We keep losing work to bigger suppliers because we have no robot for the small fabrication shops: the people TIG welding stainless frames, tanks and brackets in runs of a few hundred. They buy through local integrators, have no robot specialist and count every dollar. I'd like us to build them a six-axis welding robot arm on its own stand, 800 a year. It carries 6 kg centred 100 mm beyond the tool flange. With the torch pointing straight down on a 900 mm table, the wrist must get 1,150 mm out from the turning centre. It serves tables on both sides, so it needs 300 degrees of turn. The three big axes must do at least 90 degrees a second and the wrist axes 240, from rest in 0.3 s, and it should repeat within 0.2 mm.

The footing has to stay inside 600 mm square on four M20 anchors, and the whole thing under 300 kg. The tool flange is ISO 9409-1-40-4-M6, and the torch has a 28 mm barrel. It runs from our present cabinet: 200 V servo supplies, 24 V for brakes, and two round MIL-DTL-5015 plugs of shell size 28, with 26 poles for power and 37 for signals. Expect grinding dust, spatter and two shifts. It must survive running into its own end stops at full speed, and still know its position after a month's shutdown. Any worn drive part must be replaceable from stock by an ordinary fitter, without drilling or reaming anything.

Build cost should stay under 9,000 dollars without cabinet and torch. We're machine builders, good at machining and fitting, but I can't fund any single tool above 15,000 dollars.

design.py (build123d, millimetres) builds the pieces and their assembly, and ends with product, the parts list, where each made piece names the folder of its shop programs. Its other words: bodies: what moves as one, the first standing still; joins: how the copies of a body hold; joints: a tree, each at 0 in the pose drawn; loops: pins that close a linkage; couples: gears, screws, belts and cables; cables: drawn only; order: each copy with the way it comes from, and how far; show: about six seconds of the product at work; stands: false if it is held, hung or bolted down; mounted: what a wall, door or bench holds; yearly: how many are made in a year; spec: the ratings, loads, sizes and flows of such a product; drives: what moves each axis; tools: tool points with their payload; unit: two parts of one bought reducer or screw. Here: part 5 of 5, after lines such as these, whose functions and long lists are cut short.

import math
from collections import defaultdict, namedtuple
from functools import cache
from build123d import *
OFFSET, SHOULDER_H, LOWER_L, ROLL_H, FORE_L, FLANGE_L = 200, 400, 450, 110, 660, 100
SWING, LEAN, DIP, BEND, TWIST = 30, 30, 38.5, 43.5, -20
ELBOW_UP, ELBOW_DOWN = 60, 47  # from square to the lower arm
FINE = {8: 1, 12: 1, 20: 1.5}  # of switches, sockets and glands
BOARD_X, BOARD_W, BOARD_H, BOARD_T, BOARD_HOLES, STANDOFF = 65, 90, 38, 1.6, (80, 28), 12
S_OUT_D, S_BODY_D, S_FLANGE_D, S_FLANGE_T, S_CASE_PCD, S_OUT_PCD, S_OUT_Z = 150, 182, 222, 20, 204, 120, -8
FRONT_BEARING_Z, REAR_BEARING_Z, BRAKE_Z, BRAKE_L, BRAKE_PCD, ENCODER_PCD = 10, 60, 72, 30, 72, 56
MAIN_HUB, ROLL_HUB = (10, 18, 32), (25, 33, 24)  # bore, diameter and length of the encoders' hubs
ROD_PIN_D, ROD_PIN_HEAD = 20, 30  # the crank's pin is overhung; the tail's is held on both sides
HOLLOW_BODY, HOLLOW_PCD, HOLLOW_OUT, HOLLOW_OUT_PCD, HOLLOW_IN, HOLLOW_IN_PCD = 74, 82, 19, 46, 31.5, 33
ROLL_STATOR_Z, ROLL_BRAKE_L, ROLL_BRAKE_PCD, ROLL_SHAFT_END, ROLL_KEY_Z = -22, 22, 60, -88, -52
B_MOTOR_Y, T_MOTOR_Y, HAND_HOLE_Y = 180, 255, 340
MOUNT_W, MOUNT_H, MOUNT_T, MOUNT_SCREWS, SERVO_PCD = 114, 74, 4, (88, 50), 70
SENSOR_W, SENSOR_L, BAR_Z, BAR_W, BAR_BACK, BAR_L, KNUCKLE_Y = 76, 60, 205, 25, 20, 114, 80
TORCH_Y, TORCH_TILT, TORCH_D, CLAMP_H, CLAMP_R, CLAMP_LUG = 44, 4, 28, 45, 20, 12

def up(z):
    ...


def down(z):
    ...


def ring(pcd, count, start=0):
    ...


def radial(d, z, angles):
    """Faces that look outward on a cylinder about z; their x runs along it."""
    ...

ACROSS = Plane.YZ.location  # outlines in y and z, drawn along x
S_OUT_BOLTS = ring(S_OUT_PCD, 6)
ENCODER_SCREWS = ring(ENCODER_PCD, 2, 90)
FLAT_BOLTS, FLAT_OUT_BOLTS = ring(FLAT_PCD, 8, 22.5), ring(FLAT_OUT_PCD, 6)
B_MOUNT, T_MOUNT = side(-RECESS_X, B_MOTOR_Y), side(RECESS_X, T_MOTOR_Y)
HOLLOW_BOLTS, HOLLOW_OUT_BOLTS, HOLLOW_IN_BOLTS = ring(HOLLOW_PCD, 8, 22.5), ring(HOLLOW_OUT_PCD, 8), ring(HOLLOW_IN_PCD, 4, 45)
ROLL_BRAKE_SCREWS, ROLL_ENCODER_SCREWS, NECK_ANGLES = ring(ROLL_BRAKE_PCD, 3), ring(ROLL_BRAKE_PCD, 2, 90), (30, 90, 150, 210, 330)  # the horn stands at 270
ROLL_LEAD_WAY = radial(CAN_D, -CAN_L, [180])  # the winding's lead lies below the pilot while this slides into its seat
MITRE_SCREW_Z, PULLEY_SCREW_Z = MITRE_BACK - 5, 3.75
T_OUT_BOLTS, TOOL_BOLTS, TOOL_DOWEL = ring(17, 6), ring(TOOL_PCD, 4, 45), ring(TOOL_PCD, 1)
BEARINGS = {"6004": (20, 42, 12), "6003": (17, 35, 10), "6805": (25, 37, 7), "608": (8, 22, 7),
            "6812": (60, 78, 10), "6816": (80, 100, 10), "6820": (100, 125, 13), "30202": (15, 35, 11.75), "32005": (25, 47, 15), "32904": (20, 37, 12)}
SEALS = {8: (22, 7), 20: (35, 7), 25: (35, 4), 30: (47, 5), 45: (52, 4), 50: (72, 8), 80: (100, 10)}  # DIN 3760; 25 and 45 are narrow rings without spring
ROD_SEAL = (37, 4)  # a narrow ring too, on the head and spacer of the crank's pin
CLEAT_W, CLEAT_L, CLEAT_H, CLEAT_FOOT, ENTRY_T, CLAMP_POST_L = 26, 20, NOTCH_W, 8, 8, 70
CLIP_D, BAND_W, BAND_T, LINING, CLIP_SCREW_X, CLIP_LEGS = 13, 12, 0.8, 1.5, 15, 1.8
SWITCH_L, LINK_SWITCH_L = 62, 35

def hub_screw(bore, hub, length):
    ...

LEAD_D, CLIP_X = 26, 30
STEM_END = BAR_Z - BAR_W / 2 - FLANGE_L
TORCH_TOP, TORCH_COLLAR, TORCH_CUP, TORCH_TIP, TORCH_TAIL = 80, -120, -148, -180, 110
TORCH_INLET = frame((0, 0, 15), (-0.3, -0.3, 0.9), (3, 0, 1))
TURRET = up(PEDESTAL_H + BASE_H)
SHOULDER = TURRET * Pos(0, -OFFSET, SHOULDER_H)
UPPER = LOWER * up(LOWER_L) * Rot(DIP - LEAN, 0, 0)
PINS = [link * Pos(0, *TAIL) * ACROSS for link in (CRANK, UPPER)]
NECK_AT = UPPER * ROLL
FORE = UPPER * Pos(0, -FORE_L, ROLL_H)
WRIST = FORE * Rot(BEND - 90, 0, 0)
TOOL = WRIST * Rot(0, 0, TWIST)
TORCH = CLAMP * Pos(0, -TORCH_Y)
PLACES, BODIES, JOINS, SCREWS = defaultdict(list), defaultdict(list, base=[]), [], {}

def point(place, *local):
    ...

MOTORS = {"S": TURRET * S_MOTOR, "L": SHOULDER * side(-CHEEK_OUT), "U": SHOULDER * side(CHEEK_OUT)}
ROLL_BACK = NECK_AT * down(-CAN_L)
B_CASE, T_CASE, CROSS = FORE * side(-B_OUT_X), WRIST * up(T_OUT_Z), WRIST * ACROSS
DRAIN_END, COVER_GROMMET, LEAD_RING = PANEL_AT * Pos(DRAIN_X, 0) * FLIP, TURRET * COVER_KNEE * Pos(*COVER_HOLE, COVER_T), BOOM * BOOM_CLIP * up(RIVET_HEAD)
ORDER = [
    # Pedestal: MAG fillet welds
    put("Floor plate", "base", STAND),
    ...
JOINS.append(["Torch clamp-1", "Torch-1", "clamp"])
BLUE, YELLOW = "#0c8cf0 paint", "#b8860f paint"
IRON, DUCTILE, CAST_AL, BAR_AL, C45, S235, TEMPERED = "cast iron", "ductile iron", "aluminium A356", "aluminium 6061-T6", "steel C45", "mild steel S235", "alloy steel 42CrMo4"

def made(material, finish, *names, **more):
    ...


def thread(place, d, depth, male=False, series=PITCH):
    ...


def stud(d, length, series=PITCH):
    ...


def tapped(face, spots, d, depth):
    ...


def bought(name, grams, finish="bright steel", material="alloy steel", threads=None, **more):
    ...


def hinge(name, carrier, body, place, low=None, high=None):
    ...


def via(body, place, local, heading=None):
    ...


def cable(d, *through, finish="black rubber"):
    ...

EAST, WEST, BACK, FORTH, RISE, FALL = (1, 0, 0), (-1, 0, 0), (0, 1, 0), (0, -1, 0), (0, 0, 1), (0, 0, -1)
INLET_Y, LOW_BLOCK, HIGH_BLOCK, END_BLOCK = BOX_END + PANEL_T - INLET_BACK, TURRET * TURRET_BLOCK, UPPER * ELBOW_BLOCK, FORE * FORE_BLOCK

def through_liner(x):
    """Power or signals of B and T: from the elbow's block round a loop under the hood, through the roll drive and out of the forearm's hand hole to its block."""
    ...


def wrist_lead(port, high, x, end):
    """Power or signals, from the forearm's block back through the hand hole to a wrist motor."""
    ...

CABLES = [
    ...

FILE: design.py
    cable(4.5, via("upper arm", HIGH_BLOCK, (-16, -11, 9), FORTH), via("upper arm", NECK_AT * ROLL_LEAD_WAY[0], (-ROLL_BRAKE_L, 0, -2.5), EAST),
          via("upper arm", NECK_AT * ROLL_LEAD_WAY[0], (5, 0, -2.5), EAST), via("upper arm", NECK_AT * ROLL_LEAD_WAY[0], (16.5, 0, -8), (0.6, 0, -0.8))),
    cable(3, via("upper arm", HIGH_BLOCK, (-16, -11, 14), FORTH), via("upper arm", ROLL_BACK, (-31, 0, ROLL_BRAKE_L), FALL)),
    cable(4, via("upper arm", HIGH_BLOCK, (-16, -11, 20), FORTH), via("upper arm", ROLL_BACK, (0, 21, ROLL_BRAKE_L + 22), FALL)),
    *[through_liner(way_ * CLIP_D / 4) for way_ in (1, -1)],
    *[wrist_lead(15, high, x, B_MOTOR_Y + 30) for high, x in ((12, -39), (19, -32))],
    *[wrist_lead(7, high, x, T_MOTOR_Y + 26) for high, x in ((12, -22), (19, -15))],
    cable(4, via("flange", TOOL, (0, -SENSOR_W / 2 - 8, -FLANGE_L - 20), FORTH), via("flange", TORCH, (0, TORCH_D / 2, 45), (0, -1, -1)), finish="grey rubber"),

    cable(LEAD_D, via("upper arm", LEAD_RING, (CLIP_X, 0, 0), RISE), via("upper arm", UPPER, (-70, -340, 605), FORTH), via("upper arm", UPPER, (-90, -690, 620), (0, -1, -0.1)),
          via("upper arm", UPPER, (-90, -860, 470), FALL), via("flange", TORCH, (5, -175, 260), (-0.2, 0.8, -0.55)),
          via("flange", TORCH * TORCH_INLET, (0, 0, TORCH_TAIL), FALL), finish="#7d9170 rubber"),
]

TURRET_REDUCER = "hollow cycloidal reducer size 50 with centre gear and pinion, 130 to 1, 490 N m, own angular contact bearings and seal"
ARM_REDUCER = "cycloidal reducer size 30 with input gear, 141 to 1, 300 N m, own angular contact bearings and seal"
ROLL_REDUCER = "strain wave reducer, hollow unit 20 with 42 input flange, 80 to 1, 34 N m, crossed roller output"
BEND_REDUCER = "strain wave reducer, flat unit 17 with input shaft, 80 to 1, 22 N m, crossed roller output"
TWIST_REDUCER = "strain wave reducer, flat unit 17 with long input shaft, 50 to 1, 16 N m, crossed roller output"
MAIN_MOTOR = "frameless AC servo motor 115 x 25, bore 25, 200 V, 2.8 N m at 3000 rpm, 880 W, with thermal protector"
ROLL_MOTOR = "frameless AC servo motor 70 x 10, bore 40, 200 V, 0.75 N m at 3000 rpm, 4500 at most, 235 W, with thermal protector"
WRIST_MOTOR = "flat AC servo motor 60 square, 200 V, 100 W, 0.318 N m at 3000 rpm, 4500 at most, with thermal protector, 24 V brake of 0.5 N m and absolute encoder"
MAIN_BRAKE, ROLL_BRAKE = "spring-applied servo brake 4 N m, 24 V 12 W, bore 14, 83 x 30", "spring-applied servo brake 1 N m, 24 V 8 W, bore 25, 70 x 22"
MAIN_ENCODER, ROLL_ENCODER = "multi-turn absolute encoder 48, 5 V, hollow shaft 10", "multi-turn absolute encoder 52, 5 V, hollow shaft 25"
P_CLIP = "P-clip 13 mm, band 12 wide, rubber-lined steel, M5"
TIG_TORCH = "TIG machine torch 250 A, barrel 28, with insulator and ceramic cup"

product = {
    "name": "Six-axis arc-welding robot, 6 kg, with parallel link",
    "yearly": 800,
    "pieces": {
        **made(S235, YELLOW, "Floor plate", "Column", "Top plate"),
        **made(IRON, BLUE, "Base", "Turret"),
        **made(DUCTILE, BLUE, "Crank"),
        **made(CAST_AL, BLUE, "Motor housing", "Encoder cap", "Low cap", "Lower arm", "Link rod", "Elbow housing", "Hood", "Forearm", "Side cover", "Wrist body", "Wrist nose"),
        **made(BAR_AL, BLUE, "Drive flange", "Elbow cap", "Neck"),
        **made(BAR_AL, "aluminium", "Roll carrier", "Trunnion", "Torch bar", "Torch clamp"),
        **made(C45, "bright steel", "Motor shaft", "Crank shaft", "Rod spacer", "Cone spacer", "Crank spacer", "Crank cone spacer", "Elbow shaft", "Elbow spacer", "Roll spindle", "Roll shaft", "Cross shaft", "Gear spacer"),
        **made(C45, "blackened steel", "Tool flange"),
        **made(TEMPERED, "blackened steel", "Rod pin", "Stop post"),
        **made(TEMPERED, BLUE, "Tail pin"),
        **made(TEMPERED, "ground steel", "Arm diamond pin", "Crank diamond pin"),
        **made(S235, BLUE, "Connector plate", "Battery lid", "Box cover", "Junction cover"),
        **made(S235, "#2a2c2a paint", "Front plate"),
        **made(S235, "zinc steel", "Stop keeper", "Motor plate", "Bearing retainer", "End washer", "Boom", "Boom foot"),
        **made(S235, "bright steel", "Cable liner"),
        **made("FR4", "green", "Battery board"),
        "Turret reducer case": bought(TURRET_REDUCER, 5200, "grey steel"),
        "Turret reducer carrier": bought(TURRET_REDUCER, 7400, threads=tapped(down(S_OUT_Z), S_OUT_BOLTS, 10, 20)),
        "Centre gear": bought(TURRET_REDUCER, 2000),
        "Turret pinion": bought(TURRET_REDUCER, 180),
        "Arm reducer case": bought(ARM_REDUCER, 1600, "grey steel"),
        "Arm reducer carrier": bought(ARM_REDUCER, 3000),
        "Input gear": bought(ARM_REDUCER, 90),
        "Roll reducer case": bought(ROLL_REDUCER, 940, "grey steel"),
        "Roll reducer output": bought(ROLL_REDUCER, 280, threads=tapped(up(HOLLOW_OUT), HOLLOW_OUT_BOLTS, 4, 8)),
        "Roll reducer input": bought(ROLL_REDUCER, 120, threads=tapped(down(-HOLLOW_IN), HOLLOW_IN_BOLTS, 3, 5.8)),
        "Bend reducer case": bought(BEND_REDUCER, 290, "grey steel"),
        "Bend reducer output": bought(BEND_REDUCER, 150, threads=tapped(down(0), FLAT_OUT_BOLTS, 4, 9)),
        "Bend wave generator": bought(BEND_REDUCER, 80),
        "Twist reducer case": bought(TWIST_REDUCER, 290, "grey steel"),
        "Twist reducer output": bought(TWIST_REDUCER, 150, threads=tapped(down(0), T_OUT_BOLTS, 4, 9)),
        "Twist wave generator": bought(TWIST_REDUCER, 85),
        "Main stator": bought(MAIN_MOTOR, 920, "copper", "laminated silicon steel and copper"),
        "Main rotor": bought(MAIN_MOTOR, 950, "nickel"),
        "Roll stator": bought(ROLL_MOTOR, 190, "copper", "laminated silicon steel and copper"),
        "Roll rotor": bought(ROLL_MOTOR, 72, "nickel"),
        "Wrist motor": bought(WRIST_MOTOR, 870, "black paint", "aluminium", tapped(up(0), ring(SERVO_PCD, 4, 45), 4, 8)),
        "Wrist motor shaft": bought(WRIST_MOTOR, 35),
        "Main brake": bought(MAIN_BRAKE, 800, "zinc steel", threads=tapped(up(BRAKE_L), ENCODER_SCREWS, 3, 7)),
        "Main brake disc": bought(MAIN_BRAKE, 90, "blackened steel"),
        "Roll brake": bought(ROLL_BRAKE, 340, "zinc steel", threads=tapped(up(ROLL_BRAKE_L), ROLL_ENCODER_SCREWS, 3, 7)),
        "Roll brake disc": bought(ROLL_BRAKE, 60, "blackened steel"),
        "Main encoder": bought(MAIN_ENCODER, 130, "black plastic", "aluminium"),
        "Main encoder hub": bought(MAIN_ENCODER, 50, threads=[thread(*hub_screw(*MAIN_HUB), 3, 4)]),
        "Roll encoder": bought(ROLL_ENCODER, 60, "black plastic", "aluminium"),
        "Roll encoder hub": bought(ROLL_ENCODER, 60, threads=[thread(*hub_screw(*ROLL_HUB), 3, 4)]),
        "Pulley": bought("timing pulley HTD 3M, 30 teeth, 9 mm belt, bore 8, keyway and set screw", 24, "aluminium", "aluminium 6061", [thread(radial(20, PULLEY_SCREW_Z, [0])[0], 4, 4.6)]),
        "Mitre gear": bought("mitre gear module 1.5, 20 teeth, bore 8 with keyway, hardened", 55, "blackened steel", threads=[thread(radial(24, MITRE_SCREW_Z, [0])[0], 4, 6.6)]),
        "Bend belt": bought("timing belt round-tooth 3 mm, 9 wide, endless, 450 long, 150 teeth", 9, "black rubber", "rubber", flexible=True),
        "Twist belt": bought("timing belt round-tooth 3 mm, 9 wide, endless, 600 long, 200 teeth", 12, "black rubber", "rubber", flexible=True),
        **{f"Bearing {n} {r} ring": {"bought": f"BEARING {n}"} for n in ("6004", "6003", "6805", "608") for r in ("inner", "outer")},
        **{f"Bearing {n} {r} ring": bought("thin section ball bearing {}, {} x {} x {}, sealed, C3".format(n, *BEARINGS[n]), grams * share, "ground steel", "bearing steel")
           for n, grams in (("6812", 105), ("6816", 150), ("6820", 310)) for r, share in (("inner", 0.4), ("outer", 0.6))},
        **{f"{r} {n}": bought("taper roller bearing {}, {} x {} x {}".format(n, *BEARINGS[n]), grams, "ground steel", "bearing steel 100Cr6")
           for r, n, grams in (("Cup", "30202", 16), ("Cone", "30202", 34), ("Cup", "32005", 36), ("Cone", "32005", 74), ("Cup", "32904", 20), ("Cone", "32904", 34))},
        **{f"Lip seal {bore}": bought(f"rotary shaft seal {bore} x {d} x {w}, nbr", round((d * d - bore * bore) * w / 900), "black rubber", "rubber") for bore, (d, w) in SEALS.items()},
        "Lip seal 30x37": bought("rotary shaft seal {} x {} x {}, nbr".format(ROD_PIN_HEAD, *ROD_SEAL), 2, "black rubber", "rubber"),
        "Sealing cap": bought("bore sealing cap 30 x 8, nbr on steel", 9, "black rubber", "rubber"),
        "Wave washer": bought("bearing preload wave washer 41 x 35.5 x 0.4, free height 3, 100 N", 1, "blackened steel", "spring steel", flexible=True),
        "Shim": bought("shim ring 37 x 47 x 0.5, steel, DIN 988", 2.5, material="steel"),
        "Liner bush": bought("push-on end bush for 17.5 (11/16 in) tube, rounded mouth, nylon", 1.5, "white plastic", "PA6"),
        "Vent plug": bought("taper screw plug M6x1, steel, hexagon socket 3", 1, BLUE, "steel", [{**stud(6, 6)[0], "taper": "1:16"}]),
        "Dowel 10x30": bought("hardened dowel pin 10 m6 x 30, steel, ISO 8734", 18, "ground steel", "hardened steel, 60 HRC"),
        "Stop cushion": bought("urethane spring block 70 x 40 x 30, 90 Shore A", 95, "#ecead0 rubber", "rubber"),
        "Stop pad": bought("urethane bumper block 64 x 38 x 16, two counterbored steel inserts for M6", 50, "#e6e2a8 rubber", "rubber"),
        "Clamp post": bought("male-female hexagon standoff M5 x 70 + 8, 8 across flats, brass", 32, "brass", "brass", [thread(up(-1.2), 5, 6.8, True), thread(up(CLAMP_POST_L), 5, 10)]),
        "Clip band": bought(P_CLIP, 6.3, "zinc steel", "zinc steel"),
        "Clip lining": bought(P_CLIP, 1.4, "black rubber", "rubber", flexible=True),
        "Rivet nut": bought("blind rivet nut M6, flat head, sheet 0.5-3, steel", 4.3, "zinc steel", "zinc steel", [thread(up(-7.5), 6, 6.5)]),
        "Key 5x16": bought("parallel key DIN6885 A 5 x 5 x 16, steel C45", 3, material=C45),
        "Key 3x10": bought("parallel key DIN6885 A 3 x 3 x 10, steel C45", 0.7, material=C45),
        "Grease nipple": bought("cone-head lubricating nipple M6, 7 across flats", 3, "zinc steel", "steel", stud(6, 5.5)),
        "Cable gland": bought("multi-cable gland M20 x 1.5, nylon, with slit rubber insert", 8, "black plastic", "PA6", stud(20, 8, FINE)),
        "Cable clamp": bought("twin cable clamp with inserts for 15 and 12, aluminium, rubber-lined", 25, "aluminium", "aluminium"),
        "Harness cleat": bought("split two-tier cable cleat 8 x 5 with side foot, rubber-lined", 15, "black plastic", "PA6"),
        "Cable entry": bought("split cable entry plate 8 x 5 with strain relief, IP65", 19, "black plastic", "PA6"),
        "Harness grommet": bought("slit rubber cable insert 28 x 24, 8 x 5", 7, "black rubber", "rubber"),
        "Grommet": bought("rubber grommet for a 25 mm hole, 25 x 19, 1.5 mm panel", 2.5, "black rubber", "rubber", flexible=True),
        "Hose fitting": bought("push-in grease line fitting M6 x 8, 6 mm tube, straight", 12, "nickel", "brass", stud(6, 8)),
        "Earth lug": bought("crimp ring lug M5, to 2.5 mm2, tinned", 1, "nickel", "copper"),
        "Toothed washer": bought("serrated lock washer DIN6798 A M5, 5.3 x 10 x 0.6", 0.3, "zinc steel", "spring steel"),
        "Buffer": bought("urethane buffer 30 x 18 with stud M8 x 12", 28, "#ecead0 rubber", "rubber", stud(8, 12)),
        "Overrun switch": bought("inductive proximity switch M8x1, 62 long, 6 mm on all metals, 24 V, normally closed", 18, "nickel", "brass", stud(8, SWITCH_L, FINE)),
        "Link switch": bought("inductive proximity switch M12x1, 35 long, 6 mm on all metals, 24 V, normally closed", 20, "nickel", "brass", stud(12, LINK_SWITCH_L, FINE)),
        "Power socket": bought("angled keyed motor connector, flange 26 square, 8 poles, 250 V 16 A, IP67, with flying lead", 35, "nickel", "brass"),
        "Signal socket": bought("angled keyed encoder connector, flange 26 square, 8 poles, 30 V 2 A, IP67, with plugged lead", 35, "nickel", "brass"),
        "Power inlet": bought("keyed wall receptacle with cable clamp MS3100F 28-12P, 26 poles, 500 V 13 A", 150, "nickel", "aluminium"),
        "Signal inlet": bought("keyed wall receptacle with cable clamp MS3100F 28-21P, 37 poles, 500 V 13 A", 155, "nickel", "aluminium"),
        "Turret plug block": bought("keyed harness connector block with its two trunk plugs, power and signal chambers apart, 72 poles, 250 V 16 A, IP54", 110, "white plastic", "PA6"),
        "Arm plug block": bought("keyed harness connector block, power and signal chambers apart, 36 poles, 250 V 5 A", 35, "white plastic", "PA6"),
        "Standoff": bought("brass board spacer M3 x 12, tapped through, 5.5 across flats", 2, "brass", "brass", tapped(up(STANDOFF), [(0, 0)], 3, STANDOFF)),
        "Lead clip": bought("hose guide ring 27 with tab, M6", 20, "zinc steel", "steel"),
        "Collision sensor": bought("torch collision sensor, ISO 9409-1-40-4-M6, 24 V contact, insulated stem M8", 750, "aluminium", "aluminium", tapped(up(STEM_END), [(0, 0)], 8, 17)),
        "Torch": bought(TIG_TORCH, 420, "black plastic", "brass"),
        "Torch ring": bought(TIG_TORCH, 8, "brass", "brass"),
        "Torch union": bought(TIG_TORCH, 14, "brass", "brass"),
        "Torch insulator": bought(TIG_TORCH, 24, "white plastic", "PTFE"),
        "Gas cup": bought(TIG_TORCH, 30, "#c99ab0 plastic", "ceramic"),
        "Dowel": {"bought": "ISO2338 6x16"},
        "Washer M12": {"bought": "ISO7089 M12", "finish": BLUE},
        "Washer M16": {"bought": "ISO7089 M16"},
        "Locknut M12": {"bought": "ISO7040 M12"},
        "Locknut M16": {"bought": "ISO7040 M16"},
        "Thin nut": {"bought": "ISO4035 M8x1"},
        "Thin nut M12": {"bought": "ISO4035 M12x1"},
        "Cap nut": {"bought": "DIN1587 M6"},
        **SCREWS,
        "Cap screw M12x16": {"bought": "ISO4762 M12x16", "finish": BLUE},
    },
    "bodies": dict(BODIES),
    "joins": JOINS,
    "joints": [
        hinge("S", "base", "turret", TURRET, -170 - SWING, 170 - SWING),
        hinge("L", "turret", "lower arm", SHOULDER * ACROSS, -90 - LEAN, 150 - LEAN),
        # L and U reach their ends only together: the controller keeps the elbow between them within its range
        hinge("U", "turret", "crank", SHOULDER * ACROSS, -70 - DIP, 200 - DIP),
        hinge("elbow", "lower arm", "upper arm", UPPER * ACROSS, LEAN - DIP - ELBOW_UP, LEAN - DIP + ELBOW_DOWN),
        hinge("rod pin", "crank", "rod", PINS[0], DIP - LEAN - ELBOW_DOWN, DIP - LEAN + ELBOW_UP),
        hinge("R", "upper arm", "forearm", NECK_AT, -180, 180),
        hinge("B", "forearm", "wrist", CROSS, -135 - BEND, 135 - BEND),
        hinge("T", "wrist", "flange", WRIST, -200 - TWIST, 200 - TWIST),
        hinge("centre gear", "turret", "centre gear", TURRET),
        *[hinge(f"{axis} rotor", "turret", f"{axis} rotor", at) for axis, at in MOTORS.items()],
        hinge("R rotor", "upper arm", "R rotor", NECK_AT),
        hinge("B input", "forearm", "B input", B_CASE),
        hinge("B rotor", "forearm", "B rotor", FORE * B_MOUNT),
        hinge("T input", "wrist", "T input", WRIST),
        hinge("cross shaft", "wrist", "cross shaft", CROSS),
        hinge("T rotor", "forearm", "T rotor", FORE * T_MOUNT),
    ],
    "loops": [{"between": ["rod", "upper arm"], "at": point(PINS[1]), "axis": [1, 0, 0]}],
    "couples": [
        {"follows": "centre gear", "drive": "S", "ratio": 32.5, "between": ["Centre gear-1", "Turret reducer carrier-1"], "unit": True},
        {"follows": "S rotor", "drive": "centre gear", "ratio": -4, "between": ["Turret pinion-1", "Centre gear-1"], "unit": True},
        {"follows": "L rotor", "drive": "L", "ratio": -141, "between": ["Input gear-1", "Arm reducer carrier-1"], "unit": True},
        {"follows": "U rotor", "drive": "U", "ratio": 141, "between": ["Input gear-2", "Arm reducer carrier-2"], "unit": True},
        {"follows": "R rotor", "drive": "R", "ratio": -80, "between": ["Roll reducer input-1", "Roll reducer output-1"], "unit": True},
        {"follows": "B input", "drive": "B", "ratio": 80, "between": ["Bend wave generator-1", "Bend reducer output-1"], "unit": True},
        {"follows": "B rotor", "drive": "B input", "between": ["Pulley-3", "Pulley-1"], "belt": "Bend belt-1"},
        {"follows": "T input", "drive": "T", "ratio": -50, "between": ["Twist wave generator-1", "Twist reducer output-1"], "unit": True},
        {"follows": "cross shaft", "drive": "T input", "ratio": 1, "between": ["Mitre gear-1", "Mitre gear-2"]},
        {"follows": "T rotor", "drive": "cross shaft", "between": ["Pulley-4", "Pulley-2"], "belt": "Twist belt-1"},
    ],
    # With 6 kg at the tool and full speed reached in 0.3 s, the axes need S 265, L 210, U 170, R 16, B 16 N m.
    # The rod takes the upper arm's moment to U, so L bears only its weight at the elbow.
    "drives": [
        {"joint": "S", "by": ["Main stator-1", "Main rotor-1"], "rated": 300, "peak": 870, "speed": 110, "brake": True},
        {"joint": "L", "by": ["Main stator-2", "Main rotor-2"], "rated": 300, "peak": 750, "speed": 90, "brake": True},
        {"joint": "U", "by": ["Main stator-3", "Main rotor-3"], "rated": 300, "peak": 750, "speed": 110, "brake": True},
        {"joint": "R", "by": ["Roll stator-1", "Roll rotor-1"], "rated": 34, "peak": 74, "speed": 240, "brake": True},
        {"joint": "B", "by": ["Wrist motor-1", "Wrist motor shaft-1"], "rated": 17, "peak": 43, "speed": 240, "brake": True},
        {"joint": "T", "by": ["Wrist motor-2", "Wrist motor shaft-2"], "rated": 11, "peak": 33, "speed": 400, "brake": True, "with": "B"},
    ],
    "tools": [{"on": "Tool flange-1", "at": point(TOOL, 0, 0, -FLANGE_L), "payload_kg": 6}],
    # Rails, all from the controller's cabinet:
    #   200 V three-phase from six servo amplifiers: S, L, U 5 A (15 A peak), R 1.5 A (4.5 A), B, T 0.9 A (2.7 A); power inlet, power trunk.
    #   The cabinet fuses each rail; the amplifiers limit the current, and a thermal protector lies in each winding.
    #   24 V, 2.5 A, from the brake contactor, to all six brakes; power inlet, power trunk.
    #   Earth runs with it to each motor and to a lug on base, turret, lower arm, elbow housing and forearm.
    #   5 V, 1 A, to the six encoders, and 24 V, 0.1 A, to the six overrun switches; signal inlet, signal trunk.
    #   3.4 V, 0.1 mA, from the battery board's two fused cells of 2.4 A h, keeps the encoders' counts; it joins the signal trunk at the inlet.
    # Power and signals run in separate screened torsion cables from the inlets to every motor.
    # The power trunk holds 10 x 0.75, one of them the earth, and 13 x 0.5 mm2; each main motor's power cable 4 x 0.75 and two pairs of 0.25, for brake and protector.
    # The turret's block feeds the power socket (stator, brake) and signal socket (encoder) of S, L and U, the three switches of L and U, and the arm's harnesses.
    # These, of 14 x 0.5 mm2 and 12 pairs of 0.14, branch to the arm's earth and the elbow's two switches, and end at the elbow's block, which feeds R.
    # Each is four screened high-flex cables with thin ETFE cores, for a moving radius of 7.5 diameters: three or four cores, or three pairs, in each.
    # Between the shoulder's two cleats each row is laced into a flat band, which keeps it in its lane; the lacing is not drawn
    # Two cables, of 11 x 0.25 mm2 and 6 pairs of 0.08, run on through the liner to the forearm's block, where the B and T motors plug in with two leads each.
    # The switches, and the collision sensor by way of the torch lead, lie in the cabinet's stop circuit, which cuts the drives and drops the brakes.
    # The torch lead brings welding current and argon from the welder; it is drawn from the boom's ring on
    "cables": CABLES,
    "order": ORDER,
    "show": [
        {"move": {"S": -35, "L": -35, "U": -20, "B": 20}, "seconds": 1.2},
        {"move": {"S": -20, "L": 15, "U": -8, "R": -20, "B": 12, "T": -30}, "seconds": 1},
        {"move": {"S": 20, "R": 20, "T": 30}, "seconds": 2, "steady": True},
        {"move": {"L": -20, "U": -45, "R": 70, "B": -15, "T": 180}, "seconds": 1.3},
        {"move": {"S": 0, "L": 0, "U": 0, "R": 0, "B": 0, "T": 0}, "seconds": 1.3},
    ],
    "stands": False,
    "mounted": ["Floor plate-1"],  # by four M20 anchors, which belong to the site
    "spec": {"grams": 264000},  # 160 kg of arm; the pedestal's 100 kg and the welding outfit's 4 kg are estimates
}
